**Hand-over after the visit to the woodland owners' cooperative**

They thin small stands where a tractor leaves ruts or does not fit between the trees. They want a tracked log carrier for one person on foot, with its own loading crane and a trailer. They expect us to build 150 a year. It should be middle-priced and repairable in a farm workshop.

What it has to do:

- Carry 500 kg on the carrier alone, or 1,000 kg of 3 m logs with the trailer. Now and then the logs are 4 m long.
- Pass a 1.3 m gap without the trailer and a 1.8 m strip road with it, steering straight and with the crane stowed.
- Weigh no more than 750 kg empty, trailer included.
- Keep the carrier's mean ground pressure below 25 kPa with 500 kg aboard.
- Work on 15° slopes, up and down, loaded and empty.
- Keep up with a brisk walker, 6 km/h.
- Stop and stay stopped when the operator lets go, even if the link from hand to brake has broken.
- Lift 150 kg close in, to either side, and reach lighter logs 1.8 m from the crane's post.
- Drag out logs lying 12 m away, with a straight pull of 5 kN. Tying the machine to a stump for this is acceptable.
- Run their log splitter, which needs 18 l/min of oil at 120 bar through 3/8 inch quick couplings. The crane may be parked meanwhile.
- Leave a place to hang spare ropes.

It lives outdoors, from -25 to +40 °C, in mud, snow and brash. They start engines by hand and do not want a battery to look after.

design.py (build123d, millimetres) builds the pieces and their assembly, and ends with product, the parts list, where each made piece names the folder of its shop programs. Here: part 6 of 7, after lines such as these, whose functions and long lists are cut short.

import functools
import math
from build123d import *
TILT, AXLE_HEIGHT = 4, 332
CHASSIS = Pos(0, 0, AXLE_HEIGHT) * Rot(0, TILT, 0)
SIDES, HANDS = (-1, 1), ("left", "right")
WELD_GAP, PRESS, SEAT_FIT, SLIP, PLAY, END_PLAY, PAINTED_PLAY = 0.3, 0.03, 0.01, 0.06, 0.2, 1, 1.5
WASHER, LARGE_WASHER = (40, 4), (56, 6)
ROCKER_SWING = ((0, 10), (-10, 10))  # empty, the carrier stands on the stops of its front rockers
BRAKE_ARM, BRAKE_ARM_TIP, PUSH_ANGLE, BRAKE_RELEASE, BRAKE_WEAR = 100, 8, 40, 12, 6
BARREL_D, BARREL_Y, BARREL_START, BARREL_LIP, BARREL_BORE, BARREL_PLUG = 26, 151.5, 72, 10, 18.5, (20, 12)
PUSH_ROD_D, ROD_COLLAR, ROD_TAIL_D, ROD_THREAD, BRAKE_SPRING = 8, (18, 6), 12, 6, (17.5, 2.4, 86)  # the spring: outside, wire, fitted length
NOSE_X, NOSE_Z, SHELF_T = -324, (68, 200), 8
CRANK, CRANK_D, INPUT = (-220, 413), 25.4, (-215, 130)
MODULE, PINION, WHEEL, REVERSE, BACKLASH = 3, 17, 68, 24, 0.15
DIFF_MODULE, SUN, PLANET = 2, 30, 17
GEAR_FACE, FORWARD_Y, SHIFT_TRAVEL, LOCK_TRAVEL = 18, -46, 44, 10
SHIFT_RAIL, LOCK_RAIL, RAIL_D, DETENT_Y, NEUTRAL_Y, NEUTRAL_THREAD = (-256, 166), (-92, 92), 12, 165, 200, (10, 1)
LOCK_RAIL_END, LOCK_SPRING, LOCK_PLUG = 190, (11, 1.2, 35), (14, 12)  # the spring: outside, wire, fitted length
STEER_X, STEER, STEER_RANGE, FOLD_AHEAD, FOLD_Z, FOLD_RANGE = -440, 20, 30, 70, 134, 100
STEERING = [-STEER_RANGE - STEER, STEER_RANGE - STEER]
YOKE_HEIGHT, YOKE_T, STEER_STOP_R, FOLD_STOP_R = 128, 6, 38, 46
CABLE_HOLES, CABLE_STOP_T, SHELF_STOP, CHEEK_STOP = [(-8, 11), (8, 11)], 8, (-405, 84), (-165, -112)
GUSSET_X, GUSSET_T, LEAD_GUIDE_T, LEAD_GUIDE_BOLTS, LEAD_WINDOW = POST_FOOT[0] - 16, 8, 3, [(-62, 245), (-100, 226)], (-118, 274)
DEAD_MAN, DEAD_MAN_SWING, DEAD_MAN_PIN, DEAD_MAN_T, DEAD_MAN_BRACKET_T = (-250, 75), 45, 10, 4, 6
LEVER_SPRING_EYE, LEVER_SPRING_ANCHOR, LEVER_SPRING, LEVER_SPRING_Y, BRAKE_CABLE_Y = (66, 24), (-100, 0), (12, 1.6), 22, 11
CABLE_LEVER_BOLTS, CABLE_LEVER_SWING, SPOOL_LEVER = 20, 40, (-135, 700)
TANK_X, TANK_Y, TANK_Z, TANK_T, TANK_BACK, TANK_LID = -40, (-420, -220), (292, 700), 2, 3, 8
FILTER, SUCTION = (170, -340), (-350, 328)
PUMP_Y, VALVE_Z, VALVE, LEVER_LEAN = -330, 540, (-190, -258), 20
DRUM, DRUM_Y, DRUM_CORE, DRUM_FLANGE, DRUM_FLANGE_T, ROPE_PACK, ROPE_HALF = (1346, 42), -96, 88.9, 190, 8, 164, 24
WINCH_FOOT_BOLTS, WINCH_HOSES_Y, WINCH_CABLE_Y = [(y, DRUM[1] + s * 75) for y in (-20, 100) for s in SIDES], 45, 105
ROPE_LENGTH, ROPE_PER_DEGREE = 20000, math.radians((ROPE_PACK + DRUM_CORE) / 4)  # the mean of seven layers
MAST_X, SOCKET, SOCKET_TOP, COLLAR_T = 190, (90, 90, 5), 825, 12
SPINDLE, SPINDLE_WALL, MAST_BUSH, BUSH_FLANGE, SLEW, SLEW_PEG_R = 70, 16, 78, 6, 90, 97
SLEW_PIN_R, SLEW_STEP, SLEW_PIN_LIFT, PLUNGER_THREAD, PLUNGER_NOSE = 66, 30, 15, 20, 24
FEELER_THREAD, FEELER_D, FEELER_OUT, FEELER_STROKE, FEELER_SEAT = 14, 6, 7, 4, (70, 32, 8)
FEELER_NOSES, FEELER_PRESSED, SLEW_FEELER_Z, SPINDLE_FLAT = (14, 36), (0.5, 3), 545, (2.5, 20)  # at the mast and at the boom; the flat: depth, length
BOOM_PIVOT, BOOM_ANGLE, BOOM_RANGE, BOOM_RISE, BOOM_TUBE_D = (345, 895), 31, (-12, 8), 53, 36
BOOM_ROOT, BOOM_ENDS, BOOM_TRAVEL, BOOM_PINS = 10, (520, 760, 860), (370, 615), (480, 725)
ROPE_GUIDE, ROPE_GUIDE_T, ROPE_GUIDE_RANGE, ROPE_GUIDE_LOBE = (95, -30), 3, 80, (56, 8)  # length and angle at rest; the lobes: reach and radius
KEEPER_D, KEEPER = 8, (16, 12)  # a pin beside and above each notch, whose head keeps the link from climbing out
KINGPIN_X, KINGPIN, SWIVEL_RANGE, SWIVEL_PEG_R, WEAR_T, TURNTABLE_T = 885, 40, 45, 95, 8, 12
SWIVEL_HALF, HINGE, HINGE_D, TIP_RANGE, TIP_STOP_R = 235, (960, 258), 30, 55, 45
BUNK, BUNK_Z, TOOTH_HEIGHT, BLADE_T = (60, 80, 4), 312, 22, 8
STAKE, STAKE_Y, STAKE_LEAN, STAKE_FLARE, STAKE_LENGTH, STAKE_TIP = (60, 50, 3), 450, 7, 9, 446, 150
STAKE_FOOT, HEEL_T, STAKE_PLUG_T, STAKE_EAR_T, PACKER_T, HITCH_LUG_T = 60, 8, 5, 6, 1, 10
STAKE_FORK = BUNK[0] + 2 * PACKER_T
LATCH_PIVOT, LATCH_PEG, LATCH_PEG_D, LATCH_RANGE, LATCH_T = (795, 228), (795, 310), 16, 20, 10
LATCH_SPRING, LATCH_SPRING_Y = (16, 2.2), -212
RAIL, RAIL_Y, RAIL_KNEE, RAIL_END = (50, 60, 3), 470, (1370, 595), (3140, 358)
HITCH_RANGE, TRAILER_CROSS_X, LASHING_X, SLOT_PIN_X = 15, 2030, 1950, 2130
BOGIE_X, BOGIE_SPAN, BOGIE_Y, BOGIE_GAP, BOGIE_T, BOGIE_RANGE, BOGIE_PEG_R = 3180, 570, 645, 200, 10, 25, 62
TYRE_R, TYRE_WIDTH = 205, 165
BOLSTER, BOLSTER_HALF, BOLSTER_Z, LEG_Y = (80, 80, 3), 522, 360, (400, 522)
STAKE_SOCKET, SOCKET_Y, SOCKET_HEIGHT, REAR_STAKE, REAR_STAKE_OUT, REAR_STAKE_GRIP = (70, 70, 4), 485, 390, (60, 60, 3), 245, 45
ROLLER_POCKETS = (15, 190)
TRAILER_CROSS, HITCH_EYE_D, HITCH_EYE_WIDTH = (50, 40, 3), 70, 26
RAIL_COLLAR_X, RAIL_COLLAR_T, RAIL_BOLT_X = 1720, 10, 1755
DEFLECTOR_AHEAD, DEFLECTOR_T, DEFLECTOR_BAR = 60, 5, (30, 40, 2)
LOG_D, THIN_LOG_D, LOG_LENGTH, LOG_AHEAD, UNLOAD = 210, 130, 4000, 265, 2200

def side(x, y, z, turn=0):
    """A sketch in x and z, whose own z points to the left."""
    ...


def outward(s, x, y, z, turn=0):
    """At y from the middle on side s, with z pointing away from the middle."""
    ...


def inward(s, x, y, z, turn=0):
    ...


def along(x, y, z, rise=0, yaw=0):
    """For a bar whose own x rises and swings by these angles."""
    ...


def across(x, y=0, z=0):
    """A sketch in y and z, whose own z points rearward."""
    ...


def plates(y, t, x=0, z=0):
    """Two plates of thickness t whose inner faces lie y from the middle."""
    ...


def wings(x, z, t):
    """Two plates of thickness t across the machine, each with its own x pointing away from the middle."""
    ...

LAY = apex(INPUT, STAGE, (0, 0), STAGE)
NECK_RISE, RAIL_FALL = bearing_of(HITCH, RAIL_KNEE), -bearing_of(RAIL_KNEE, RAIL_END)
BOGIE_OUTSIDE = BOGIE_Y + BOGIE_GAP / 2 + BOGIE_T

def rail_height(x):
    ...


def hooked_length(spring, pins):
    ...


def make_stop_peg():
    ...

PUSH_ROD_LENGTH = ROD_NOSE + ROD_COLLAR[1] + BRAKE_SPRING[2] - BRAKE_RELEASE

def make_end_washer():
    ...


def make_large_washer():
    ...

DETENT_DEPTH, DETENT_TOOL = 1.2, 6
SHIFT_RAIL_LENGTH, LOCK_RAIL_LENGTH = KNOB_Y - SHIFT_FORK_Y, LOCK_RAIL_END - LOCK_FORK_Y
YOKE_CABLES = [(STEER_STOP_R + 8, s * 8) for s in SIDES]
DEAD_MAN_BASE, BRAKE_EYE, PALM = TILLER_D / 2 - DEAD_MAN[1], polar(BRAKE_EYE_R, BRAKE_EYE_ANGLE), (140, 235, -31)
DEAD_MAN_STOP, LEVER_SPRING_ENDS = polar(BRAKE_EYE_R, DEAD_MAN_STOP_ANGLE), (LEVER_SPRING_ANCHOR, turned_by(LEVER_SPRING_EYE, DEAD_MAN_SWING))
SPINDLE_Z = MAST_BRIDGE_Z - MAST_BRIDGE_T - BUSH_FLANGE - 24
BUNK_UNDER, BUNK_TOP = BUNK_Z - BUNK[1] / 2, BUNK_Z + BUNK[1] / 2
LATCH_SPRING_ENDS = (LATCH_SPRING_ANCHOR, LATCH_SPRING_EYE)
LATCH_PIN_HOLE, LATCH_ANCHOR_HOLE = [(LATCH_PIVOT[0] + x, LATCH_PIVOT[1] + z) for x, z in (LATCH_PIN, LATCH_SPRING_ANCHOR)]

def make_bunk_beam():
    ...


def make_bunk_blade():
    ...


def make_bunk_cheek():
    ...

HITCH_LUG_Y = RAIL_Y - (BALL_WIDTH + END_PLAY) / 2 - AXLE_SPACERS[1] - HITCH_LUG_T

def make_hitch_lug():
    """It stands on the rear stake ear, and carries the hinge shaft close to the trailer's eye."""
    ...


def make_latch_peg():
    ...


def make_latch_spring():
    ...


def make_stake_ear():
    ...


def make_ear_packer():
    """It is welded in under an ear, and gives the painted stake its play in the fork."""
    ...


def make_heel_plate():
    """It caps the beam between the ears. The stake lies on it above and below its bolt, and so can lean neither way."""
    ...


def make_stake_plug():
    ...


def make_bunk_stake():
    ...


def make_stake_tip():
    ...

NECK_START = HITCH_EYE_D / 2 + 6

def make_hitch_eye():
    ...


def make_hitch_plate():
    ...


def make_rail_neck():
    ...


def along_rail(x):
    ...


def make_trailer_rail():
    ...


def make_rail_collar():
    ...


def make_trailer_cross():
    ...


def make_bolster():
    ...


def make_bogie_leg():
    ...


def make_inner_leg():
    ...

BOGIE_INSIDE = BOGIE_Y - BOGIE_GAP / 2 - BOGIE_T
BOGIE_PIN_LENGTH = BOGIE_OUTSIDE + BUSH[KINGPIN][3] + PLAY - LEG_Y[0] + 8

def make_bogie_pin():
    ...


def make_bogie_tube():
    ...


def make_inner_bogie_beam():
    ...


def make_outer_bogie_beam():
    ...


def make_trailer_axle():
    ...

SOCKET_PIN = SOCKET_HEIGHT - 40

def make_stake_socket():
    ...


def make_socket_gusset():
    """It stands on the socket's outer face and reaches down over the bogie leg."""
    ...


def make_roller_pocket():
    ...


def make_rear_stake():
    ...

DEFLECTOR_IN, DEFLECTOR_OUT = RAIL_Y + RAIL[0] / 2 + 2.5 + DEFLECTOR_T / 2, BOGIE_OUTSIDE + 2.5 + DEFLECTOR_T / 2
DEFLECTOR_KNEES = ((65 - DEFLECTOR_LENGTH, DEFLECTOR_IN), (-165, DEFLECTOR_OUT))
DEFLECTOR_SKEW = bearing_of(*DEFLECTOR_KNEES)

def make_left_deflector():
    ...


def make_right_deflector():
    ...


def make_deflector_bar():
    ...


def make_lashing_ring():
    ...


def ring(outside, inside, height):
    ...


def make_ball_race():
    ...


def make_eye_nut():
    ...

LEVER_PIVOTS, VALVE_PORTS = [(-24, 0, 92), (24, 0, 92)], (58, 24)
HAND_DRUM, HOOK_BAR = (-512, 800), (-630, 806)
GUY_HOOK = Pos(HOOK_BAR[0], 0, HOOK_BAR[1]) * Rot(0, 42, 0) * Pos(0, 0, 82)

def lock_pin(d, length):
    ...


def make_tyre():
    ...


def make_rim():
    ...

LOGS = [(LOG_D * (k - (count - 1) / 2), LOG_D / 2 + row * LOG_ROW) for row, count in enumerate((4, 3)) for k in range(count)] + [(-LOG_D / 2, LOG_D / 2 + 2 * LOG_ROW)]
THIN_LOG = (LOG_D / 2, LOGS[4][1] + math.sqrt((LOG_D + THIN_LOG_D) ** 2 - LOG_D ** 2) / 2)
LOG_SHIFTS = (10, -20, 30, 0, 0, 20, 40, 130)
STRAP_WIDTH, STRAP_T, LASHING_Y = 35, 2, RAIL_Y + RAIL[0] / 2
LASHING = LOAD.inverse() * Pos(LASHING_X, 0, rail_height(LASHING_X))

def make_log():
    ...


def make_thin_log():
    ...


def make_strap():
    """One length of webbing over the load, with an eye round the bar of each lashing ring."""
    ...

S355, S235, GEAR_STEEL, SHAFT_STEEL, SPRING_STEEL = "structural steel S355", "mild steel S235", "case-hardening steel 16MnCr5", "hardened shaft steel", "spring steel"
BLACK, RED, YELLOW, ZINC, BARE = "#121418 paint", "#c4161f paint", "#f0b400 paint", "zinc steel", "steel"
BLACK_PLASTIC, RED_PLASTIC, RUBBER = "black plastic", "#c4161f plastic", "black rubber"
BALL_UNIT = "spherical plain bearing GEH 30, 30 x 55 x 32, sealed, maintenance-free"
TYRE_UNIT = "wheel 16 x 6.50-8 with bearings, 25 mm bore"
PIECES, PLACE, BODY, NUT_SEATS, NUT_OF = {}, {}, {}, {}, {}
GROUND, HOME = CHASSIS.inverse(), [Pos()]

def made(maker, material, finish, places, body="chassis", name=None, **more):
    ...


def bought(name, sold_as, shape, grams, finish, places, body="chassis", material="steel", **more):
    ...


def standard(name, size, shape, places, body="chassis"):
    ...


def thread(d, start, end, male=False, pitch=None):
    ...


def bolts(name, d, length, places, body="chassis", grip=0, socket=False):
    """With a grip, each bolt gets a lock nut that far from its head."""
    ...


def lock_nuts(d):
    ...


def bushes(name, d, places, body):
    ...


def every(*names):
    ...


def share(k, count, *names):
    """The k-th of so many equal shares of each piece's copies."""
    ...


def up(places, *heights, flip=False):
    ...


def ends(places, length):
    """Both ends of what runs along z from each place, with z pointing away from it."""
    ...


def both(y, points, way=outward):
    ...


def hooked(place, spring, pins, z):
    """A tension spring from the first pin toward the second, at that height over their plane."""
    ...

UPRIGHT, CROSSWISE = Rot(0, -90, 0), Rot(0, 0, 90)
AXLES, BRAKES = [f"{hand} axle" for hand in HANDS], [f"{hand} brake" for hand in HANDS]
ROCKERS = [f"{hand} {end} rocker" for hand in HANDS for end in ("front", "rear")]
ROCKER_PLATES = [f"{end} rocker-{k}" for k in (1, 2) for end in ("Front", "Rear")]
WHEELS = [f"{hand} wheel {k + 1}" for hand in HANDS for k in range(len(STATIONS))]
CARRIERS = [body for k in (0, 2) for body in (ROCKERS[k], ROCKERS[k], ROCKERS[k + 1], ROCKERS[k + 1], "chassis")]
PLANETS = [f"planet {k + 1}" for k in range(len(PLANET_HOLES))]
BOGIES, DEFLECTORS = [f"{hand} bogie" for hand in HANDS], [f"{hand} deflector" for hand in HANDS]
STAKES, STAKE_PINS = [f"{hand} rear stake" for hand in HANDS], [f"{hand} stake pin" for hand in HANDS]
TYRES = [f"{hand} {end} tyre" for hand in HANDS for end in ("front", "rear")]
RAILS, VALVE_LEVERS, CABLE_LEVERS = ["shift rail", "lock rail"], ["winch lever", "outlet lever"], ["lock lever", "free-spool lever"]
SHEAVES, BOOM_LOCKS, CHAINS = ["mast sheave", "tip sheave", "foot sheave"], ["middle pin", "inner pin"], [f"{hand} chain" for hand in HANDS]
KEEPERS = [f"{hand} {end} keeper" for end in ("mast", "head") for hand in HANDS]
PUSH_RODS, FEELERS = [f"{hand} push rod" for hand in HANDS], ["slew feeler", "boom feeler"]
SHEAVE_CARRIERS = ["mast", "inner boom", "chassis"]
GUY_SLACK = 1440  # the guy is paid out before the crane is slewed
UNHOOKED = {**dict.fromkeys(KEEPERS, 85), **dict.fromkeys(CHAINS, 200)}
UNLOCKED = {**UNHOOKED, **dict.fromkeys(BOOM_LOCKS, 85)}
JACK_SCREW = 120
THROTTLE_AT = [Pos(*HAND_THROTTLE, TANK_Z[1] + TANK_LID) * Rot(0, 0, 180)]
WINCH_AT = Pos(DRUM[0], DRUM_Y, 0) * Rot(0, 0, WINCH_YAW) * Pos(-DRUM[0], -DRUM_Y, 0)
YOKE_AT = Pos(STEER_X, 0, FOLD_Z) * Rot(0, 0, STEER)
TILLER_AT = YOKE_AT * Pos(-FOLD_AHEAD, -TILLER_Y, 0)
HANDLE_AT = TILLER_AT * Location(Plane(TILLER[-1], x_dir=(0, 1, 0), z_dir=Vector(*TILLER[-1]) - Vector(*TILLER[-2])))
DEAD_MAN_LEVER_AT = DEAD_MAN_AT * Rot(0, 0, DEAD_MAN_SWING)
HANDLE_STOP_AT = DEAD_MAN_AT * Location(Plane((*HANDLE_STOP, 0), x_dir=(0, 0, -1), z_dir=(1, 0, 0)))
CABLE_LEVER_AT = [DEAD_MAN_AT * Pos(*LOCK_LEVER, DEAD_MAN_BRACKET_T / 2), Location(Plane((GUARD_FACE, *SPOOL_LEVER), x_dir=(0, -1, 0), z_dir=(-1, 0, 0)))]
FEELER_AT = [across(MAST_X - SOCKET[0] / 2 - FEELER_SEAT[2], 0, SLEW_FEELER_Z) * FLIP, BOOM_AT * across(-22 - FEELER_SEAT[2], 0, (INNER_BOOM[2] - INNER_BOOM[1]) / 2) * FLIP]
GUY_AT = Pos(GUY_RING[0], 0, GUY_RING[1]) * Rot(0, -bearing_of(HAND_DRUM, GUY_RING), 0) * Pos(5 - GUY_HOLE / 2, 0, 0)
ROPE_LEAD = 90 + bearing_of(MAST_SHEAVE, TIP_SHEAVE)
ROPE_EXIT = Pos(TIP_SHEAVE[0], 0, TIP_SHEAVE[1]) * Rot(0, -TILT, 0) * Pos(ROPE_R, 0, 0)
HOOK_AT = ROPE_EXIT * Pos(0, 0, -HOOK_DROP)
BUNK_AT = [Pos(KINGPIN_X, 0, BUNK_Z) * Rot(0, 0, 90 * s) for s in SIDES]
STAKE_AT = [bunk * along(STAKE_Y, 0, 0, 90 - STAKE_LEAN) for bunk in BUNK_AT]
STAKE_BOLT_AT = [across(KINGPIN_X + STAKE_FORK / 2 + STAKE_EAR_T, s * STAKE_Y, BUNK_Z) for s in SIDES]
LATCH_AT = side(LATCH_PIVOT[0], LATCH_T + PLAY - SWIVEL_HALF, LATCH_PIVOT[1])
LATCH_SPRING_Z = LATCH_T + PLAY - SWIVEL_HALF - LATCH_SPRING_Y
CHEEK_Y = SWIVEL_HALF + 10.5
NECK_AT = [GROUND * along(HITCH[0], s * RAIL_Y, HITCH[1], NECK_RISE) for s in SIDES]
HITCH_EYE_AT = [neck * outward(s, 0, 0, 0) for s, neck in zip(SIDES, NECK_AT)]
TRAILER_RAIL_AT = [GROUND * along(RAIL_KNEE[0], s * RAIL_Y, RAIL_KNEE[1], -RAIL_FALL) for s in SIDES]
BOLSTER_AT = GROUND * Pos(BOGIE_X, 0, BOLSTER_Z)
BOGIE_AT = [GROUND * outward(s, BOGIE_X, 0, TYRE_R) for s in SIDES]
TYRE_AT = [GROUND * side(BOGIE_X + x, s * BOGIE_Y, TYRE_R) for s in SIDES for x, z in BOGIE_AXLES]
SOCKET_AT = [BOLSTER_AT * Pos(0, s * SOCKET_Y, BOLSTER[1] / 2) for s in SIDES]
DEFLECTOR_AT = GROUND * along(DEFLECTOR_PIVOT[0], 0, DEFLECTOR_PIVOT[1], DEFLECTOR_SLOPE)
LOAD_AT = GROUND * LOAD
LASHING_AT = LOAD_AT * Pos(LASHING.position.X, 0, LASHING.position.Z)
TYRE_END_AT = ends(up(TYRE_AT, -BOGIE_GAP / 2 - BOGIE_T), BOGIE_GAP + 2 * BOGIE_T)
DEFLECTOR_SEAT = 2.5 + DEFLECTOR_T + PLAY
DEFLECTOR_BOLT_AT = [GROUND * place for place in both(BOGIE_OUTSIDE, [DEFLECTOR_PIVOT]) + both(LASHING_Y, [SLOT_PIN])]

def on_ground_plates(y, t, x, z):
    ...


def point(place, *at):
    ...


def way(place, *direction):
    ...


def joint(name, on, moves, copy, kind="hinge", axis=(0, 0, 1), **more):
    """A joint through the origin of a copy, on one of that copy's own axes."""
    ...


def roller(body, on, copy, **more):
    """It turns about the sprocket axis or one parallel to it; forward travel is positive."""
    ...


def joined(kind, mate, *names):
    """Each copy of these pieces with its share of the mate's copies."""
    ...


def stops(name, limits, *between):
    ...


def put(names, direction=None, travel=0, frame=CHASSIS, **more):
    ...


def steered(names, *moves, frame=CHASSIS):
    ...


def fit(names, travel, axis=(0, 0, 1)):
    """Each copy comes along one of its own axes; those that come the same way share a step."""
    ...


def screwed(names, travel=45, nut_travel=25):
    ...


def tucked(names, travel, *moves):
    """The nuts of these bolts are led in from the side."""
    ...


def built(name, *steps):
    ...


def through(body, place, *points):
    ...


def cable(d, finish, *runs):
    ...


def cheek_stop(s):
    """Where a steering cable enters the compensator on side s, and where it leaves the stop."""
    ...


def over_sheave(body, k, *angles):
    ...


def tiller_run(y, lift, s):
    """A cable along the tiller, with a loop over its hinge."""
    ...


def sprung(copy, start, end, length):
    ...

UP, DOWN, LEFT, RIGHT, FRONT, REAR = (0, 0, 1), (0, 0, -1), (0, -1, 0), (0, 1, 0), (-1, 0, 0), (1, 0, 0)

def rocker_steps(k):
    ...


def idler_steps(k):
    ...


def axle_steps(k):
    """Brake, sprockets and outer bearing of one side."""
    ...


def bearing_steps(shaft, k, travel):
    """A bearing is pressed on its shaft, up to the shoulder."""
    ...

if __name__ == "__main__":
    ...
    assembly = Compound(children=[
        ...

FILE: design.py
        *made(make_latch_spring, SPRING_STEEL, ZINC, [hooked(LATCH_AT, LATCH_SPRING, LATCH_SPRING_ENDS, LATCH_SPRING_Z)], "swivel"),  # Latch spring
        *bought("Latch pin", "ball lock pin 8 x 25 with ring", lock_pin(KEEPER_D, 25), 32, ZINC, [side(LATCH_PIN_HOLE[0], -SWIVEL_HALF - 10, LATCH_PIN_HOLE[1])], "latch pin"),  # Latch pin
        *made(make_bunk_beam, S355, BLACK, BUNK_AT[1:], "bunk"),  # Bunk beam
        *made(make_bunk_blade, S355, BLACK, [across(KINGPIN_X - BLADE_T / 2, 0, BUNK_TOP)], "bunk"),  # Bunk blade
        *made(make_bunk_cheek, S355, BLACK, plates(CHEEK_Y, 8), "bunk"),  # Bunk cheek
        *made(make_latch_peg, S355, BLACK, [inward(-1, LATCH_PEG[0], CHEEK_Y + 8, LATCH_PEG[1])], "bunk"),  # Latch peg
        *made(make_ear_packer, S235, BLACK, [bunk * place for bunk in BUNK_AT for place in plates(BUNK[0] / 2, PACKER_T, STAKE_Y)], "bunk"),  # Ear packer
        *made(make_stake_ear, S355, BLACK, [bunk * place for bunk in BUNK_AT for place in plates(STAKE_FORK / 2, STAKE_EAR_T, STAKE_Y)], "bunk"),  # Stake ear
        *made(make_hitch_lug, S355, BLACK, plates(HITCH_LUG_Y, HITCH_LUG_T, *HINGE), "bunk"),  # Hitch lug
        *made(make_bunk_stake, S355, BLACK, STAKE_AT, "bunk"),  # Bunk stake
        *made(make_stake_tip, S355, BLACK, [stake * along(STAKE_LENGTH, 0, 0, -STAKE_FLARE) for stake in STAKE_AT], "bunk"),  # Stake tip
        *made(make_stake_plug, S355, BLACK, [stake * across(-STAKE_FOOT) for stake in STAKE_AT], "bunk"),  # Stake plug
        *made(make_heel_plate, S355, BLACK, up(STAKE_AT, (STAKE[1] + PAINTED_PLAY) / 2), "bunk"),  # Heel plate
        *bolts("Stake bolt", 16, 90, STAKE_BOLT_AT, "bunk"),  # Stake bolt
        *bought("Eye nut", "eye nut DIN 582 M16", make_eye_nut(), 240, ZINC, [nut * CROSSWISE for nut in up(STAKE_BOLT_AT, -STAKE_FORK - 2 * STAKE_EAR_T, flip=True)], "bunk", threads=[thread(16, (0, 0, 0), (0, 0, 20))]),  # Eye nut

        *made(make_hitch_eye, S355, RED, up(HITCH_EYE_AT, -HITCH_EYE_WIDTH / 2), "trailer"),  # Hitch eye
        *bought("Hitch race", BALL_UNIT, make_ball_race(), 130, BARE, HITCH_EYE_AT, "trailer"),  # Hitch race
        *made(make_hitch_plate, S355, RED, [neck * across(NECK_START - 6) for neck in NECK_AT], "trailer"),  # Hitch plate
        *made(make_rail_neck, S355, RED, NECK_AT, "trailer"),  # Rail neck
        *made(make_trailer_rail, S355, RED, TRAILER_RAIL_AT, "trailer"),  # Trailer rail
        *made(make_rail_collar, S355, RED, [rail * across(along_rail(RAIL_COLLAR_X)) for rail in TRAILER_RAIL_AT], "trailer"),  # Rail collar
        *bolts("Rail bolt", 10, 80, [rail * Pos(along_rail(RAIL_BOLT_X), 0, RAIL[1] / 2) for rail in TRAILER_RAIL_AT], "trailer", RAIL[1]),  # Rail bolt
        *made(make_trailer_cross, S355, RED, [GROUND * along(TRAILER_CROSS_X, 0, rail_height(TRAILER_CROSS_X), -RAIL_FALL) * Pos(0, 0, -RAIL[1] / 2 - 20) * CROSSWISE], "trailer"),  # Trailer cross
        *made(make_bolster, S355, RED, [BOLSTER_AT * CROSSWISE], "trailer"),  # Bolster
        *made(make_bogie_leg, S355, RED, on_ground_plates(LEG_Y[1], 8, BOGIE_X, TYRE_R), "trailer"),  # Bogie leg
        *made(make_inner_leg, S355, RED, on_ground_plates(LEG_Y[0], 8, BOGIE_X, TYRE_R), "trailer"),  # Inner leg
        *made(make_bogie_pin, S355, BARE, up(BOGIE_AT, LEG_Y[0] - 8), "trailer"),  # Bogie pin
        *made(make_stop_peg, S355, RED, [GROUND * place for place in both(LEG_Y[1], [(BOGIE_X, TYRE_R + BOGIE_PEG_R)])], "trailer", "Bogie peg"),  # Bogie peg
        *made(make_large_washer, S355, ZINC, up(BOGIE_AT, LEG_Y[0] - 8 + BOGIE_PIN_LENGTH), "trailer", "Bogie washer"),  # Bogie washer
        *bolts("Bogie bolt, thread lock", 16, 35, up(BOGIE_AT, LEG_Y[0] - 8 + BOGIE_PIN_LENGTH + LARGE_WASHER[1]), "trailer"),  # Bogie bolt, thread lock
        *made(make_stake_socket, S355, RED, [socket * UPRIGHT for socket in SOCKET_AT], "trailer"),  # Stake socket
        *made(make_socket_gusset, S355, RED, [socket * wing * Pos(STAKE_SOCKET[1] / 2, 0, 0) for socket, wing in zip(SOCKET_AT, wings(0, 0, 6))], "trailer"),  # Socket gusset
        *made(make_roller_pocket, S355, RED, [socket * Pos(-STAKE_SOCKET[0] / 2 - 20, 0, z) * UPRIGHT for socket in SOCKET_AT for z in ROLLER_POCKETS], "trailer"),  # Roller pocket
        *made(make_rear_stake, S355, YELLOW, [socket * Pos(0, 0, out) * UPRIGHT for socket, out in zip(SOCKET_AT, (REAR_STAKE_OUT, 0))], STAKES),  # Rear stake
        *bought("Stake pin", "ball lock pin 12 x 80 with ring", lock_pin(12, 80), 95, ZINC, [socket * outward(s, 0, STAKE_SOCKET[0] / 2, SOCKET_PIN) for s, socket in zip(SIDES, SOCKET_AT)], STAKE_PINS),  # Stake pin
        *made(make_lashing_ring, S355, RED, [LASHING_AT * place for place in plates(LASHING_Y, 6)], "trailer"),  # Lashing ring
        *made(make_bogie_tube, S355, RED, up(BOGIE_AT, BOGIE_INSIDE), BOGIES),  # Bogie tube
        *bushes("Bogie bush", KINGPIN, ends(up(BOGIE_AT, BOGIE_INSIDE), BOGIE_OUTSIDE - BOGIE_INSIDE), BOGIES),  # Bogie bush
        *made(make_inner_bogie_beam, S355, RED, on_ground_plates(BOGIE_INSIDE, BOGIE_T, BOGIE_X, TYRE_R), BOGIES),  # Inner bogie beam
        *made(make_outer_bogie_beam, S355, RED, on_ground_plates(BOGIE_OUTSIDE - BOGIE_T, BOGIE_T, BOGIE_X, TYRE_R), BOGIES),  # Outer bogie beam
        *made(make_trailer_axle, SHAFT_STEEL, BARE, up(TYRE_AT, -BOGIE_GAP / 2 - BOGIE_T), BOGIES),  # Trailer axle
        *made(make_end_washer, S355, ZINC, TYRE_END_AT, BOGIES, "Tyre washer"),  # Tyre washer
        *bolts("Tyre bolt, thread lock", 10, 20, up(TYRE_END_AT, WASHER[1]), BOGIES),  # Tyre bolt, thread lock
        *bought("Rim", TYRE_UNIT, make_rim(), 2600, "#2e2e30 paint", TYRE_AT, TYRES),  # Rim
        *bought("Tyre", TYRE_UNIT, make_tyre(), 3600, "#26221f rubber", TYRE_AT, TYRES, "rubber"),  # Tyre
        *made(make_left_deflector, S235, RED, [DEFLECTOR_AT], DEFLECTORS[0]),  # Left deflector
        *made(make_right_deflector, S235, RED, [DEFLECTOR_AT], DEFLECTORS[1]),  # Right deflector
        *made(make_deflector_bar, S355, RED, [DEFLECTOR_AT * along(DEFLECTOR_KNEES[0][0], s * DEFLECTOR_IN, 0, yaw=s * DEFLECTOR_SKEW) * Rot(90 + 90 * s, 0, 0) * Pos(0, 15 + DEFLECTOR_T / 2, 0) for s in SIDES], DEFLECTORS),  # Deflector bar
        *standard("Deflector washer", "ISO7089 M12", ring(24, 13, 2.5), DEFLECTOR_BOLT_AT, [*BOGIES, "trailer", "trailer"]),  # Deflector washer
        *bolts("Deflector bolt", 12, 35, up(DEFLECTOR_BOLT_AT[:2], DEFLECTOR_SEAT), BOGIES, DEFLECTOR_SEAT + BOGIE_T),  # Deflector bolt
        *bolts("Slot bolt", 12, 80, up(DEFLECTOR_BOLT_AT[2:], DEFLECTOR_SEAT), "trailer", DEFLECTOR_SEAT + RAIL[0]),  # Slot bolt
        *bought("Strap", "lashing strap 35 mm with ratchet", make_strap(), 230, "#9fc3dc plastic", [LOAD_AT * Pos(LASHING.position.X, 0, 0)], "trailer", "fabric"),  # Strap
        *bought("Log", "spruce log", make_log(), 90000, "spruce", [LOAD_AT * Pos(shift - LOG_AHEAD, y, z) for shift, (y, z) in zip(LOG_SHIFTS, LOGS)], "load", "spruce", prop=True),  # Log
        *bought("Thin log", "thin spruce log", make_thin_log(), 33000, "spruce", [LOAD_AT * Pos(60 - LOG_AHEAD, *THIN_LOG)], "load", "spruce", prop=True),  # Thin log

        *lock_nuts(8),  # Lock nut M8
        *lock_nuts(10),  # Lock nut M10
        *lock_nuts(12),  # Lock nut M12
        *lock_nuts(14),  # Lock nut M14
        *lock_nuts(16),  # Lock nut M16
    ])

    product = {
        "name": "Tracked forestry log carrier",
        "yearly": 150,
        "pieces": PIECES,
        "bodies": {body: [copy for copy in BODY if BODY[copy] == body] for body in dict.fromkeys(BODY.values())},
        "joins": [
            *joined("weld", "Spine", "Cross member", "Deck bearer", "Bulkhead", "Sheave beam"),
            *joined("weld", "Sheave beam", "Foot lug"),
            *joined("weld", "Beam cap", "Track beam", "Tail plate"),
            *joined("weld", "Track beam", "Rocker bracket", "Rocker pad", "Tail plate", "Beam sleeve"),
            *[[member, beam, "weld"] for member in every("Cross member") for beam in every("Track beam")],
            *joined("weld", "Tail plate", "Jack block"),
            *joined("weld", every("Deck bearer-1", "Deck bearer-2", "Deck bearer-4"), "Bearer sleeve"),
            *joined("weld", "Kingpin seat", "Deck bearer-2", "Deck bearer-3", "Kingpin", "Swivel peg"),
            *joined("weld", "Cheek-1", "Cover post"),
            *joined("weld", "Cheek", "Cheek cable stop", "Skid wing", "Brake barrel"),
            *joined("press", "Cover face", "Cover plug"),
            *joined("weld", "Lower shelf", "Shelf cable stop"),
            *[[tube, plate, "weld"] for plate in ROCKER_PLATES for tube in every("Hub tube", "Rocker tube") if BODY[tube] == BODY[plate]],
            *joined("weld", every("Hub tube")[4::5], "Idler arm"),
            *joined("press", "Rocker tube", "Rocker bush"),
            *joined("press", "Hub tube", "Hub outer ring"),
            *joined("press", "Wheel axle", "Hub inner ring"),
            *[[wheel, every("Wheel axle")[WHEELS.index(BODY[wheel])], "press"] for wheel in every("Large wheel", "Small wheel", "Idler wheel")],
            *joined("weld", "Sprocket hub", "Sprocket wheel", "Sprocket disc"),
            *joined("press", every("Cage hub", "Cage plate"), "Cage inner ring", "Axle bush"),
            *joined("press", every("Left case", "Right case"), "Cage outer ring", "Lay outer ring", "Input outer ring", "Axle seal"),
            *joined("press", "Left case", "Input seal"),
            *joined("press", "Right case", "Case dowel", "Rail guide", "Lock guide", "Reverse pin"),
            *joined("press", "Reverse gear", "Reverse wheel", "Reverse bush"),
            *joined("press", "Input shaft", "Input inner ring", "Feather key"),
            *joined("press", "Layshaft", "Lay inner ring", "First wheel"),
            *joined("press", "Cage plate", "Planet pin"),
            *joined("press", "Lock collar", "Lock dog"),
            *joined("weld", "Cover face", "Front cover rim", "Rear cover rim", "Coupling guard"),
            *joined("weld", "Nose channel", "Upper shelf", "Lower shelf"),
            *joined("weld", "Front post", "Upper shelf", "Winch platform", "Post lug", "Post gusset"),
            *joined("weld", "Upper shelf", "Post gusset"),
            *joined("weld", "Winch platform", "Roller lug", "Platform floor", "Strut foot-1"),
            *joined("weld", "Front post", "Platform floor"),
            *joined("weld", "Strut", "Strut lug"),
            *joined("press", "Hand crank", "Crank grip"),
            *joined("press", "Valve lever", "Valve knob"),
            *joined("press", "Valve", "Dust cap"),
            *joined("weld", "Skid plate", "Weld nut"),
            *joined("weld", "Yoke", "Steering tube", "Tiller sleeve", "Sleeve gusset"),
            *joined("weld", "Tiller sleeve", "Sleeve ear", "Sleeve gusset"),
            *joined("press", "Steering tube", "Steering bush"),
            *joined("press", "Tiller sleeve", "Tiller bush"),
            *joined("weld", "Tiller sector", "Tiller pin", "Tiller tube"),
            *joined("weld", "Tiller collar", "Tiller stub"),
            *joined("press", "Tiller tube", "Grip"),
            *joined("weld", "Tiller tube", "Dead man bracket"),
            *joined("weld", "Dead man bracket", "Handle cable stop"),
            *joined("weld", "Palm plate", "Dead man lever"),
            *joined("press", "Dead man bracket", "Dead man pin", "Brake pin-1"),
            *joined("press", "Dead man lever", "Brake pin-2", "Cable pin", "Dead man stop"),
            *joined("clamp", "Tiller tube", "Hand lever", "Stop switch"),
            *joined("weld", "Mast socket", "Mast bridge", "Socket collar", "Guard bracket", "Mast gusset", "Strut foot-2", "Slew valve seat"),
            *joined("weld", "Mast bridge", "Mast gusset"),
            *joined("weld", "Guard hoop", "Guard plate", "Guard foot"),
            *joined("weld", "Guard hoop-1", "Guard hoop-2", "Hoop lug"),
            *joined("weld", "Stay", "Stay lug"),
            *joined("weld", "Tank shell", "Tank side", "Tank floor", "Tank lid", "Tank back", "Suction stub", "Valve pad"),
            *joined("weld", "Valve foot", "Valve shelf", "Valve gusset"),
            *joined("weld", "Valve shelf", "Valve gusset"),
            *joined("weld", "Tank side", "Tank floor", "Tank lid", "Tank back"),
            *joined("clamp", "Coupling", "Pump stub", "Pump shaft"),
            *joined("weld", "Drum flange", "Drum core", "Drum hub"),
            *joined("weld", "Winch foot", "Winch bracket"),
            *joined("linked", "Drum core", "Rope"),
            *joined("clamp", "Mast spindle", "Spindle collar"),
            *joined("weld", "Mast foot", "Mast spindle", "Slew peg", "Mast"),
            *joined("weld", "Mast", "Crossbar", "Boom lug", "Rope arm"),
            *joined("weld", "Crossbar", "Chain plate", "Sheave lug", "Guy ring"),
            *joined("weld", "Rope arm", "Arm socket"),
            *joined("linked", "Guy ring", "Guy block"),
            *joined("press", "Sheave", "Sheave bush"),
            *joined("weld", "Outer boom", "Boom tube", "Boom stop", "Boom valve seat"),
            *joined("press", "Boom tube", "Boom bush"),
            *joined("weld", "Head plate", "Inner boom", "Head gusset", "Block spacer"),
            *joined("weld", "Inner boom", "Head gusset"),
            *joined("weld", "Turntable", "Kingpin boss", "Swivel lug"),
            *joined("press", "Kingpin boss", "Kingpin bush"),
            *joined("clamp", "Hinge shaft", "Shaft collar"),
            *joined("weld", "Bunk beam", "Bunk blade", "Bunk cheek", "Ear packer"),
            *[[packer, ear, "weld"] for packer, ear in zip(every("Ear packer"), every("Stake ear"))],
            *joined("weld", "Bunk cheek-1", "Latch peg"),
            *joined("weld", "Swivel lug-1", "Latch stop"),
            *joined("press", "Swivel lug-1", "Latch anchor"),
            *joined("press", "Latch", "Latch eye"),
            *joined("weld", "Heel plate", "Bunk beam", "Stake ear"),
            *joined("weld", every("Stake ear")[1:3], "Hitch lug"),
            *joined("weld", "Bunk stake", "Stake tip", "Stake plug"),
            *joined("press", "Hitch eye", "Hitch race"),
            *joined("weld", "Hitch plate", "Hitch eye", "Rail neck"),
            *joined("weld", "Trailer rail", "Rail neck", "Trailer cross", "Bolster", "Lashing ring", "Rail collar"),
            *joined("weld", "Bolster", "Bogie leg", "Inner leg", "Stake socket"),
            *joined("weld", "Bogie leg", "Bogie pin", "Bogie peg", "Socket gusset"),
            *joined("weld", "Inner leg", "Bogie pin"),
            *joined("weld", "Stake socket", "Roller pocket", "Socket gusset"),
            *joined("weld", "Bogie tube", "Inner bogie beam", "Outer bogie beam"),
            *joined("press", "Bogie tube", "Bogie bush"),
            *joined("weld", every("Left deflector", "Right deflector"), "Deflector bar"),
            *joined("tie", "Lashing ring", "Strap"),
        ],
        "joints": [
            {**roller("cage", "chassis", "Final wheel-1"), "name": "travel"},
            *[roller(body, "cage", copy) for body, copy in zip(AXLES + PLANETS, every("Sun gear", "Planet gear"))],
            roller("layshaft", "chassis", "Layshaft-1"),
            roller("reverse gear", "chassis", "Reverse gear-1"),
            roller("input", "chassis", "Input shaft-1"),
            roller("crankshaft", "chassis", "Crankshaft-1"),
            joint("pinion", "input", "pinion", "Sliding pinion-1", "slide", range=[0, SHIFT_TRAVEL]),
            joint("lock collar", "cage", "lock collar", "Lock collar-1", "slide", DOWN, range=[0, LOCK_TRAVEL]),
            joint("gear shift", "chassis", RAILS[0], "Shift rail-1", "slide", DOWN, range=[0, SHIFT_TRAVEL], holds_by=["Detent ball-1", "Shift rail-1"]),
            joint("differential lock", "chassis", RAILS[1], "Lock rail-1", "slide", DOWN, range=[0, LOCK_TRAVEL]),
            joint("shift ball", "chassis", "shift ball", "Detent ball-1", "slide", range=[0, 2]),
            joint("neutral ball", "chassis", "neutral ball", "Neutral ball-1", "slide", range=[-DETENT_DEPTH, 0.8]),
            joint("hand throttle", "chassis", "hand throttle", "Hand throttle-1", range=[0, CABLE_LEVER_SWING], holds_by=["Hand throttle base-1", "Hand throttle-1"]),
            *[joint(body, on, body, f"Cable lever-{k + 1}", range=[0, CABLE_LEVER_SWING], holds_by=share(k, 2, "Cable lever base", "Cable lever")) for k, (body, on) in enumerate(zip(CABLE_LEVERS, ("tiller", "chassis")))],
            joint("dead man", "tiller", "dead man", "Dead man pin-1", axis=DOWN, range=[0, DEAD_MAN_SWING], holds_by="hand"),
            *[joint(body, "chassis", body, copy, "slide", range=[0, BRAKE_RELEASE]) for body, copy in zip(PUSH_RODS, every("Push rod"))],
            *[roller(body, "chassis", copy, range=[-6.5, 6.5]) for body, copy in zip(BRAKES, every("Brake lever"))],
            *[roller(body, "chassis", copy, range=list(swing), holds_by="load") for body, copy, swing in zip(ROCKERS, every("Rocker tube"), 2 * ROCKER_SWING)],
            *[roller(body, on, copy) for body, on, copy in zip(WHEELS, CARRIERS, every("Wheel axle"))],
            joint("steering", "chassis", "yoke", "Steering tube-1", range=STEERING, holds_by="hand", after={"dead man": DEAD_MAN_SWING}),
            joint("tiller fold", "yoke", "tiller", "Tiller sleeve-1", axis=DOWN, range=[0, FOLD_RANGE], holds_by="hand", after={"hand crank": 180}),
            roller("hand crank", "chassis", "Hand crank-1", holds_by=["Hand winch-1", "Hand crank-1"]),
            *[joint(body, "chassis", body, copy, axis=REAR, range=[-15, 15], holds_by=["Valve-1", copy]) for body, copy in zip(VALVE_LEVERS, every("Valve lever"))],
            joint("winch", "chassis", "drum", "Drum core-1", range=[0, round(ROPE_LENGTH / ROPE_PER_DEGREE)]),
            {"name": "hoist", "type": "cord", "on": "inner boom", "moves": "hook", "at": point(CHASSIS * ROPE_EXIT), "axis": [0, 0, -1], "range": [0, ROPE_LENGTH]},

            joint("slew", "chassis", "mast", "Mast foot-1", range=[-SLEW, SLEW], holds_by=["Slew pin-1", "Socket collar-1"], after={"slew pin": SLEW_PIN_LIFT, "hand crank": GUY_SLACK}),
            joint("slew pin", "mast", "slew pin", "Slew pin-1", "slide", range=[0, SLEW_PIN_LIFT], holds_by=["Slew plunger-1", "Slew pin-1"]),
            joint("boom", "mast", "boom", "Boom tube-1", range=list(BOOM_RANGE), holds_by=["Stay chain-1", "Head plate-1"], after=UNHOOKED),
            joint("middle boom", "boom", "middle boom", "Middle boom-1", "slide", REAR, range=[0, BOOM_TRAVEL[0]], comes_out=True, holds_by=["Lock pin-1", "Middle boom-1"], after=UNLOCKED),
            joint("inner boom", "middle boom", "inner boom", "Inner boom-1", "slide", REAR, range=[0, BOOM_TRAVEL[1]], comes_out=True, holds_by=["Lock pin-2", "Inner boom-1"], after=UNLOCKED),
            *[joint(body, on, body, copy, "slide", range=[0, 85], comes_out=True) for body, on, copy in zip(BOOM_LOCKS, ("boom", "middle boom"), every("Lock pin"))],
            *[joint(body, on, body, copy, "slide", range=[0, 85], comes_out=True) for body, on, copy in zip(KEEPERS, ("mast", "mast", "inner boom", "inner boom"), every("Chain keeper"))],
            *[{**joint(body, "mast", body, copy, "slide", range=[0, UNHOOKED[body]], comes_out=True, holds_by="hand", after=dict.fromkeys(KEEPERS, 85)), "axis": [0, 0, 1]} for body, copy in zip(CHAINS, every("Stay chain"))],
            *[joint(body, on, body, copy) for body, on, copy in zip(SHEAVES, SHEAVE_CARRIERS, every("Sheave"))],
            joint("rope guide", "inner boom", "rope guide", "Tip sleeve-1", range=[0, ROPE_GUIDE_RANGE], holds_by="load"),
            *[joint(body, on, body, copy, "slide", range=[-pressed, FEELER_STROKE - pressed]) for body, on, copy, pressed in zip(FEELERS, ("chassis", "boom"), every("Slew feeler", "Boom feeler"), FEELER_PRESSED)],
            joint("bunk swivel", "chassis", "swivel", "Turntable-1", range=[-SWIVEL_RANGE, SWIVEL_RANGE], holds_by="load"),
            joint("latch pin", "swivel", "latch pin", "Latch pin-1", "slide", range=[0, 30], comes_out=True),
            joint("latch", "swivel", "latch", "Latch-1", range=[0, LATCH_RANGE], holds_by="hand", after={"latch pin": 30}),
            joint("bunk release", "swivel", "bunk", "Hinge shaft-1", axis=DOWN, range=[0, TIP_RANGE], holds_by=["Latch-1", "Latch peg-1"], after={"load": UNLOAD, "latch pin": 30, "latch": LATCH_RANGE}),
            joint("hitch", "swivel", "trailer", "Hinge shaft-1", range=[-HITCH_RANGE, HITCH_RANGE], holds_by="load", after={"load": UNLOAD}),
            *[roller(body, "trailer", copy, range=[-BOGIE_RANGE, BOGIE_RANGE], holds_by="load") for body, copy in zip(BOGIES, every("Bogie tube"))],
            *[roller(body, on, copy) for body, on, copy in zip(DEFLECTORS, BOGIES, every("Deflector bolt"))],
            *[roller(body, BOGIES[k // 2], copy) for k, (body, copy) in enumerate(zip(TYRES, every("Rim")))],
            *[joint(body, "trailer", body, copy, "slide", range=[0, 85], comes_out=True) for body, copy in zip(STAKE_PINS, every("Stake pin"))],
            *[joint(STAKES[k], "trailer", STAKES[k], f"Rear stake-{k + 1}", "slide", REAR, range=[-out, REAR_STAKE_OUT - out], comes_out=True, holds_by=share(k, 2, "Stake pin", "Rear stake"), after={STAKE_PINS[k]: 85})
              for k, out in enumerate((REAR_STAKE_OUT, 0))],
            joint("load", "trailer", "load", "Log-1", "slide", REAR, range=[0, UNLOAD], comes_out=True, holds_by=["Strap-1", "Log-8"]),
        ],
        "stops": [
            *stops("gear shift", [0], "Sliding pinion-1", "Input sleeve-1"),
            *stops("gear shift", [SHIFT_TRAVEL], "Sliding pinion-1", "Input inner ring-1"),
            *stops("differential lock", [0], "Lock collar-1", "Cage inner ring-2"),
            *stops("differential lock", [LOCK_TRAVEL], "Lock collar-1", "Cage plate-1"),
            *stops("dead man", (0, DEAD_MAN_SWING), "Dead man stop-1", "Dead man bracket-1"),
            *[stop for k, body in enumerate(PUSH_RODS) for at, mate in ((0, "Brake lever"), (BRAKE_RELEASE, "Barrel plug")) for stop in stops(body, [at], *share(k, 2, "Push rod", mate))],
            *stops("rope guide", (0, ROPE_GUIDE_RANGE), "Rope guide-1", "Head plate-1"),
            *stops("slew pin", (0, SLEW_PIN_LIFT), "Slew pin-1", "Slew plunger-1"),
            *[stop for k, plate in enumerate(ROCKER_PLATES) for at, pad in zip(ROCKER_SWING[k % 2], share(k, 4, "Rocker pad")) for stop in stops(ROCKERS[k], [at], plate, pad)],
            *stops("steering", STEERING, "Steering stop-1", "Upper shelf-1"),
            *stops("tiller fold", (0, FOLD_RANGE), "Fold stop-1", "Tiller sector-1"),
            *stops("slew", (-SLEW, SLEW), "Slew peg-1", "Socket collar-1"),
            *stops("middle boom", [0], "Middle boom-1", "Boom stop-1"),
            *stops("inner boom", [0], "Inner boom-1", "Boom stop-1"),
            *[stop for body, pin, tube in zip(BOOM_LOCKS, every("Lock pin"), every("Outer boom", "Middle boom")) for stop in stops(body, [0], pin, tube)],
            *[stop for body, pin, plate in zip(KEEPERS, every("Chain keeper"), every("Chain plate", "Head plate", "Head plate")) for stop in stops(body, [0], pin, plate)],
            *[stop for k in (0, 1) for stop in stops(STAKE_PINS[k], [0], *share(k, 2, "Stake pin", "Stake socket"))],
            *[stop for k, out in enumerate((REAR_STAKE_OUT, 0)) for stop in stops(STAKES[k], [-out], f"Rear stake-{k + 1}", "Bolster-1")],
            *stops("bunk swivel", (-SWIVEL_RANGE, SWIVEL_RANGE), "Swivel peg-1", "Turntable-1"),
            *stops("latch", (0, LATCH_RANGE), "Latch-1", "Latch stop-1"),
            *stops("latch pin", [0], "Latch pin-1", "Swivel lug-1"),
            *stops("bunk release", (0, TIP_RANGE), "Tip stop-1", "Bunk cheek-1"),
            *[stop for k in (0, 1) for stop in stops(BOGIES[k], (-BOGIE_RANGE, BOGIE_RANGE), *share(k, 2, "Bogie peg", "Inner bogie beam"))],
        ],
        "loops": [
            *[{"between": [rail, body], "at": point(PLACE[copy]), "axis": [0, 1, 0]} for rail, body, copy in zip(RAILS, ("pinion", "lock collar"), every("Shift fork", "Lock fork"))],
            *[{"between": [body, "trailer"], "type": "slot", "at": point(PLACE[copy]), "axis": [0, 1, 0], "along": way(CHASSIS * DEFLECTOR_AT, *REAR)} for body, copy in zip(DEFLECTORS, every("Slot bolt"))],
        ],
        "couples": [
            {"follows": "layshaft", "drive": "travel", "ratio": -WHEEL / PINION, "between": ["Layshaft-1", "Final wheel-1"]},
            {"follows": "input", "drive": "layshaft", "ratio": -WHEEL / PINION, "between": ["Sliding pinion-1", "First wheel-1"]},
            {"follows": "reverse gear", "drive": "layshaft", "ratio": -WHEEL / PINION, "between": ["Reverse gear-1", "First wheel-1"]},
            {"follows": "crankshaft", "drive": "input", "between": ["Driver pulley-1", "Driven pulley-1"], "belt": "Variator belt-1"},
            *[{"follows": body, "drive": AXLES[0], "ratio": -SUN / PLANET, "between": [copy, "Sun gear-1"]} for body, copy in zip(PLANETS[::2], every("Planet gear")[::2])],
            *[{"follows": PLANETS[k + 1], "drive": PLANETS[k], "ratio": -1, "between": every("Planet gear")[k:k + 2][::-1]} for k in (0, 2, 4)],
            {"follows": AXLES[1], "drive": PLANETS[1], "ratio": -PLANET / SUN, "between": ["Sun gear-2", "Planet gear-2"]},
            *[{"follows": body, "drive": "travel", "between": [next(copy for copy in every("Large wheel", "Small wheel", "Idler wheel") if BODY[copy] == body), f"Sprocket wheel-{k // 5 * 2 + k % 2 + 1}"], "belt": f"Track-{k // 5 + 1}"} for k, body in enumerate(WHEELS)],
            # The tiller's cable draws the brake of the inner track on in its first 15 degrees, and then squeezes its overload spring.
            *[{"follows": body, "drive": "steering", "ratio": 0.13 * s, "cable": True} for s, body in zip(SIDES, BRAKES)],
            *[{"follows": body, "drive": "dead man", "ratio": BRAKE_RELEASE / DEAD_MAN_SWING, "cable": True} for body in PUSH_RODS],
            {"follows": "hoist", "drive": "winch", "ratio": ROPE_PER_DEGREE, "drum": "Rope-1"},
            {"follows": "differential lock", "drive": CABLE_LEVERS[0], "ratio": LOCK_TRAVEL / CABLE_LEVER_SWING, "cable": True},
        ],
        "followers": [
            {"joint": "shift ball", "between": ["Detent ball-1", "Shift rail-1"], "toward": -1},
            {"joint": "neutral ball", "between": ["Neutral ball-1", "Shift rail-1"], "toward": -1},
            {"joint": FEELERS[0], "between": ["Slew feeler-1", "Mast spindle-1"], "toward": -1},
            {"joint": FEELERS[1], "between": ["Boom feeler-1", "Inner boom-1"], "toward": -1},
        ],
        "springs": [
            *[sprung(copy, body, "chassis", BRAKE_SPRING[2]) for copy, body in zip(every("Brake spring"), PUSH_RODS)],
            sprung("Lever spring-1", "tiller", "dead man", hooked_length(LEVER_SPRING, LEVER_SPRING_ENDS)),
            sprung("Latch spring-1", "swivel", "latch", hooked_length(LATCH_SPRING, LATCH_SPRING_ENDS)),
            sprung("Lock spring-1", RAILS[1], "chassis", LOCK_SPRING[2]),
        ],
        "rolls": {"along": [-1, 0, 0], "wheels": [[body, copy] for body, copy in zip(TYRES, every("Tyre"))]},
        # Travel: the torque of both axles in low gear, the speed in high gear; the brakes' springs hold it.
        # Winch: 140 bar give 10.9 kN on the first layer of rope and 6.6 kN on a full drum, for skidding with the boom drawn in and straight back.
        # With the crane slewed or the boom out, a plunger valve vents the relief to 35 bar, which ends a lift at 1.65 kN on a full drum;
        # the empty train tips sideways at 2.1 kN with the boom right out.
        "drives": [
            {"joint": "travel", "by": ["Engine-1", "Crankshaft-1"], "rated": 720, "peak": 820, "speed": 1350, "brake": True},
            {"joint": "winch", "by": ["Winch motor-1", "Winch motor shaft-1"], "rated": 520, "peak": 620, "speed": 380, "brake": True},
        ],
        "tools": [{"on": "Load hook-1", "at": point(PLACE["Load hook-1"], 0, 0, -72), "payload_kg": 150}],
        # The magneto (no battery, no board) feeds the spark plug inside the engine; the stop button earths its primary, 200 V pulses under 1 A,
        # through the two-core lead along the tiller. So do the hand throttle's switch and the neutral switch, in series, each on a two-core lead:
        # with a gear in, the hand throttle stops the engine. The pump gives 21 l/min at 140 bar through the first spool to the winch motor and its brake.
        # The relief's vent line goes to the slew valve and on to the boom valve, and a second line leads from both back to the 35 bar pilot.
        "cables": [
            cable(30, ZINC, through("chassis", CHASSIS, (TANK_X - 55, *SUCTION, *FRONT), (TANK_X - 100, *SUCTION, *FRONT))),
            cable(26, RUBBER, through("chassis", CHASSIS, (TANK_X - 100, *SUCTION, *FRONT), (-330, -345, 300, *FRONT), (-425, -368, 348, 0, -0.4, 0.9), (-325, -392, 391, *REAR))),
            cable(16, ZINC, through("chassis", CHASSIS, (-150, -392, 399, *REAR), (-100, -392, 448, *UP), (-150, -392, 497, *FRONT))),
            cable(20, RUBBER, through("chassis", CHASSIS, (-150, -392, 497, *FRONT), (-230, -400, 495), (-350, -360, 500), (-365, -300, 570), (-290, -288, 592, *REAR))),
            cable(20, RUBBER, through("chassis", CHASSIS, (VALVE[0] + 92, VALVE[1] - 66, VALVE_Z + 78, 5, -4, 2), (-58, -400, 668), (-10, -480, 720), (85, -505, 738, *REAR), (150, -432, 734, 0.3, 1, 0))),
            *[cable(20, RUBBER, through("chassis", CHASSIS, (VALVE[0] + LEVER_PIVOTS[0][0], VALVE[1] - 100, VALVE_Z + port, *LEFT), (-135 + dx / 2, -412 + dx / 2, 566 + rise), (-70, -340, 564 + rise), (-66, -260, 560 + rise / 4), (-55, -195, 545 + rise), (-10 - dx / 2, -172, 470),
                                        (-15 - dx / 2, -165, 350), (10 - dx / 2, -90, 310), (100, 10 + dx / 2, 260), (200, 80 + dx / 2, 185), (300, 80 + dx / 2, 108), (500, 70 + dx / 2, 60), (1000, WINCH_HOSES_Y + 20, DRUM[1] + dx / 2)),
                    through("chassis", CHASSIS * WINCH_AT, *[(DRUM[0] - x, WINCH_HOSES_Y, DRUM[1] + dx / 2, *REAR) for x in (140, 72)])) for dx, rise, port in zip((-24, 24), (22, 0), VALVE_PORTS)],
            *[cable(8, RUBBER, through("chassis", CHASSIS, (VALVE[0] + 30 + 6 * s, VALVE[1] + 26, VALVE_Z + 62, *RIGHT), (-110, -180 - 6 * s, 618), (-20, -150 - 6 * s, 622), (70 - 4 * s, -110 - 4 * s, 585)),
                    through("chassis", CHASSIS * FEELER_AT[0], (-40, 0, 18 + 6 * s, *REAR), (-13, 0, 18 + 6 * s, *REAR))) for s in SIDES],
            *[cable(8, RUBBER, through("chassis", CHASSIS * FEELER_AT[0], (13, 0, 18 + 6 * s, *REAR)), through("chassis", CHASSIS, (135 - 4 * s, 85 + 4 * s, 610), (190, 120 + 6 * s, 750), (277, 130 + 6 * s, 822, *REAR)),
                    through("mast", CHASSIS, (450 - 6 * s, 65, 824, *LEFT), (380, 6 * s, 826, *FRONT)), through("boom", CHASSIS * FEELER_AT[1], (6 * s, 13, 24, *LEFT))) for s in SIDES],
            cable(6, RUBBER, through(CABLE_LEVERS[1], CHASSIS * CABLE_LEVER_AT[1], (0, -8, 14, *LEFT)), through("chassis", CHASSIS, (255, -160, 560), (264, -172, 410), (265, -138, 340, 0, 1, -0.7), (245, -100, 280), (270, -85, 205), (300, -60, 125), (420, -10, 30), (800, 80, 25), (1050, WINCH_CABLE_Y + 10, DRUM[1])),
                  through("chassis", CHASSIS * WINCH_AT, *[(DRUM[0] - x, WINCH_CABLE_Y, DRUM[1], *REAR) for x in (130, 66)])),
            *[cable(6, RUBBER, through("tiller", CHASSIS * HANDLE_AT, (40 * s, 0, z, *DOWN)), through("tiller", CHASSIS * TILLER_AT, (-900, 28 * s, 4)), tiller_run(28 * s, 10, s), through("chassis", CHASSIS, *end))
              for s, z, end in ((1, -156, [(-470, 130, 365), (-346, 130, 440)]), (-1, -198, [(GUSSET_X - 12, *LEAD_WINDOW, *REAR), (CRANK[0] - 106, -70, 340, 0.6, 0.5, 0.6)]))],
            cable(6, RUBBER, through("hand throttle", CHASSIS * THROTTLE_AT[0], (0, -11, 14, *LEFT)), through("chassis", CHASSIS, (-10, -185, 705), (-90, -135, 620), (-135, -85, 512, 0, 0.3, -0.95))),
            cable(5, RUBBER, through("chassis", CHASSIS * THROTTLE_AT[0], (8, -8, 8, *LEFT)), through("chassis", CHASSIS, (-25, -190, 695), (-110, -140, 610), (-250, -125, 532), (-345, -110, 450), (CRANK[0] - 104, -70, 360, 0.6, 0.6, -0.5))),
            cable(5, RUBBER, through("chassis", PLACE["Neutral switch-1"], (0, 0, 34, *UP)), through("chassis", CHASSIS, (-300, 170, 275), (-333, 75, 325, *LEFT), (-333, -20, 350, *LEFT), (CRANK[0] - 110, -55, 352, 0.3, -1, 0))),
            *[cable(6, RUBBER, through("dead man", CHASSIS * DEAD_MAN_LEVER_AT, (*BRAKE_EYE, s * BRAKE_CABLE_Y)), through("tiller", CHASSIS * HANDLE_STOP_AT, *[(-8 * s, CABLE_HOLES[0][1], z, *DOWN) for z in (16, -16)]), tiller_run(8 * s, 32, s)[1:],
                    through("chassis", CHASSIS, *way_in), through("chassis", PLACE[plug], (0, 0, 18, *DOWN), (0, 0, -BARREL_PLUG[1], *DOWN)), through(body, PLACE[copy], (0, 0, PUSH_ROD_LENGTH - 8, *DOWN)))
              for s, plug, body, copy, way_in in zip(SIDES, every("Barrel plug"), PUSH_RODS, every("Push rod"), ([(-420, -122, 335), (-320, -126, 310), (-160, -130, 305), (-100, -147, 277)], [(-460, 140, 340), (-260, 160, 285), (-115, 153, 274)]))],
            cable(6, RUBBER, through(CABLE_LEVERS[0], CHASSIS * CABLE_LEVER_AT[0], (0, 15.5, 21)), through("tiller", CHASSIS * CABLE_LEVER_AT[0], (-40, 14, 21, *FRONT), (-95, -20, 24), (-170, -80, 24)), tiller_run(20, 22, 1),
                  through("chassis", CHASSIS, (-470, 165, 330), (-300, 270, 235), (-160, 300, 150)), through("chassis", PLACE["Lock plug-1"], (0, 0, 16, *DOWN), (0, 0, -LOCK_PLUG[1], *DOWN)), through(RAILS[1], PLACE["Lock rail-1"], (0, 0, LOCK_RAIL_LENGTH - 10, *DOWN))),
            *[cable(6, RUBBER, through("yoke", CHASSIS * YOKE_AT, (*eye, -YOKE_HEIGHT / 2 + 10)), through("chassis", CHASSIS, (SHELF_STOP[0] + CABLE_HOLES[1][0], s * SHELF_STOP[1], NOSE_Z[0] + CABLE_HOLES[1][1], 0, s, 0), (-404, s * 138, 70), (-395, s * 152, 20), (-350, s * 152, -75), *cheek_stop(s)), through(body, PLACE[lever], (0, BRAKE_ARM, 10)))
              for s, eye, body, lever in zip(SIDES, YOKE_CABLES, BRAKES, every("Brake lever"))],
            *[cable(5, BARE, through("chassis", CHASSIS, start), through("mast", CHASSIS * GUY_AT, (-62, 0, z))) for start, z in (((HAND_DRUM[0], 0, HAND_DRUM[1] + 40), -20), (tuple(GUY_HOOK.position), 20))],
            cable(6, BARE, through("chassis", CHASSIS, (DRUM[0], DRUM_Y, DRUM[1] + ROPE_PACK / 2 - 3)), over_sheave("chassis", 2, 270, 240, 210, 180), through("chassis", CHASSIS, (MAST_X, 0, SPINDLE_Z, *UP)),
                  over_sheave("mast", 0, 180, 140, ROPE_LEAD), over_sheave("inner boom", 1, ROPE_LEAD, 50, TILT), through("hook", CHASSIS * HOOK_AT, (0, 0, 9, *DOWN))),
        ],
        # The endless tracks go on with the idlers run right forward, the variator belt is rolled over its pulleys, and the chains are hooked in:
        # they are listed as wound and threaded in place. The case halves are warmed, and drop over the outer rings.
        # Weldments are coated before their bushes, bearings and units go in
        "order": [
            *put("Spine"), *put("Cross member", LEFT, 460), *put("Track beam-1", LEFT, 20), *put("Track beam-2", RIGHT, 20), *put(["Rocker bracket", "Rocker pad"], DOWN, 20), *fit("Beam sleeve", 75),
            *put("Beam cap", REAR, 10), *put("Tail plate", REAR, 75), *put("Jack block", DOWN, 40), *put("Bulkhead", REAR, 10), *put("Sheave beam", UP, 120), *put("Foot lug", UP, 60),
            *put("Deck bearer", UP, 20), *fit("Bearer sleeve", 45), *put("Kingpin seat", UP, 20), *put(["Kingpin", "Swivel peg"], UP, 20),
            *[step for k, name in enumerate(SHEAVES) for step in built(name, put(share(k, 3, "Sheave")), fit(share(k, 3, "Sheave bush"), 20), fit(("Sheave sleeve-1", "Tip sleeve", "Sheave sleeve-2")[k], 35))],
            *put("@foot sheave", UP, 90), *fit("Foot sheave bolt", 72), *tucked("Foot sheave bolt", 28, (0, 0, 300)),
            *built("left cheek", put("Cheek-1"), put(["Cover post", "Cheek cable stop-1", "Skid wing-1", "Brake barrel-1"], LEFT, 10)), *put("@left cheek", FRONT, 420), *screwed(share(0, 2, "Cheek bolt")),

            *built("gearbox",
                   put("Right case"), put("Case dowel", LEFT, 15), put(["Rail guide", "Lock guide"], RIGHT, 30), put("Rail seal", LEFT, 10), put("Reverse pin", LEFT, 140), put("Reverse sleeve", LEFT, 250),
                   built("gear set",
                         built("differential",
                               put("Cage plate"), put("Axle bush-2", RIGHT, 25), put("Planet pin", LEFT, 15), put("Lock disc", LEFT, 95), put("Sun gear-2", LEFT, 85), put(every("Planet gear")[1::2], LEFT, 85), put("Sun gear-1", LEFT, 60),
                               put(every("Planet gear")[::2], LEFT, 85), put("Cage post", LEFT, 85), put("Final wheel", LEFT, 30), put("Cage hub", LEFT, 35), put("Axle bush-1", LEFT, 25), fit("Cage screw, thread lock", 115),
                               built("lock collar", put("Lock collar"), put("Lock dog", LEFT, 15)), put("@lock collar", RIGHT, 70), bearing_steps("Cage", 0, 20), bearing_steps("Cage", 1, 20),
                               built("lock fork", put("Lock fork"), put("Lock rail", RIGHT, 10), fit("Fork screw, thread lock-2", 25)), put("@lock fork", (LOCK_RAIL[0], 0, LOCK_RAIL[1]), 60)),
                         put("@differential"),
                         built("layshaft", put("Layshaft"), fit("Lay key", 10, REAR), put("First wheel", LEFT, 85), bearing_steps("Lay", 0, 20), bearing_steps("Lay", 1, 20)), put("@layshaft", (LAY[0], 0, LAY[1]), 100),
                         built("input", put("Input shaft"), put("Input sleeve", RIGHT, 160), bearing_steps("Input", 1, 20), fit("Feather key", 10, REAR), put("Sliding pinion", LEFT, 220),
                               built("shift fork", put("Shift fork"), put("Shift rail", RIGHT, 10), fit("Fork screw, thread lock-1", 25)), put("@shift fork", (SHIFT_RAIL[0] - INPUT[0], 0, SHIFT_RAIL[1] - INPUT[1]), 50)),
                         put("@input", (INPUT[0] - LAY[0], 0, INPUT[1] - LAY[1]), 60)),
                   put("@gear set", LEFT, 370),
                   built("reverse gear", put("Reverse gear"), put("Reverse wheel", LEFT, 20), fit("Reverse bush", 20)), put("@reverse gear", LEFT, 90), bearing_steps("Input", 0, 130),
                   put("Left case", LEFT, 250), screwed("Case screw", 140, 130), fit("Axle seal", 10), put("Input seal", LEFT, 110),
                   fit("Shift knob", 15), fit("Lock spring", 50), fit("Lock plug", 15), fit(["Oil plug", "Drain plug"], 20)),
            *put("@gearbox", RIGHT, 380), *fit(share(0, 2, "Case bolt, thread lock"), 25),
            *built("right cheek", put("Cheek-2"), put(["Cheek cable stop-2", "Skid wing-2", "Brake barrel-2"], RIGHT, 10)), *put("@right cheek", RIGHT, 370),
            *fit(share(1, 2, "Cheek bolt"), 40), *tucked(share(1, 2, "Cheek bolt"), 28, (0, 0, 500)), *fit(share(1, 2, "Case bolt, thread lock"), 25),
            *fit(["Detent", "Detent ball"], 12), *fit(["Neutral switch", "Neutral ball"], 12),
            *steered("Deck", (0, 0, 60), (300, 0, 0)), *fit("Deck screw", 60), *fit("Deck nut", 20),
            *built("winch", put("Winch foot"), put("Winch bracket", REAR, 10), fit(["Winch motor", "Winch motor shaft"], 200), fit("Winch motor bolt, thread lock", 30),
                   built("drum", put("Drum hub"), fit("Drum flange-2", 15, DOWN), fit("Drum core", 70), fit("Drum flange-1", 25), put("Rope", in_place="wound")),
                   put("@drum", LEFT, 80, CHASSIS * WINCH_AT), fit("Drum washer", 10), fit("Drum bolt, thread lock", 25)),
            *put("@winch", REAR, 210), *fit("Winch foot bolt, thread lock", 200),
            *axle_steps(0), *axle_steps(1), *fit("Jack nut", 15), *steered("Jack screw", (-JACK_SCREW, 0, 0), (0, 0, -150)),
            *[step for k in range(4) for step in rocker_steps(k)], *screwed("Rocker bolt", 95), *idler_steps(0), *idler_steps(1), *put("Track", in_place="wound"),

            *built("engine", put("Engine bridge"), put(["Engine", "Crankshaft", "Fan shroud", "Recoil starter", "Fuel tank", "Muffler"], UP, 20), fit("Engine bolt, thread lock", 30),
                   built("pump mount", put("Engine plate"), put("Pump post", LEFT, 10), fit(every("Post washer")[1::2], 5), fit(every("Post bolt, thread lock")[1::2], 25)),
                   put("@pump mount", LEFT, 100), fit("Engine plate bolt, thread lock", 25)),
            *put("@engine", UP, 120), *screwed("Bridge bolt"),
            *fit("Pulley key", 10, REAR), *put("Driven pulley", LEFT, 110), *fit("Pulley bolt, thread lock", 25), *put("Driver pulley", LEFT, 200),
            *built("pump stub", put("Pump stub"), fit("Stub key", 10, REAR)), *put("@pump stub", LEFT, 130), *fit("Crank screw, thread lock", 110), *put("Variator belt", in_place="wound"),
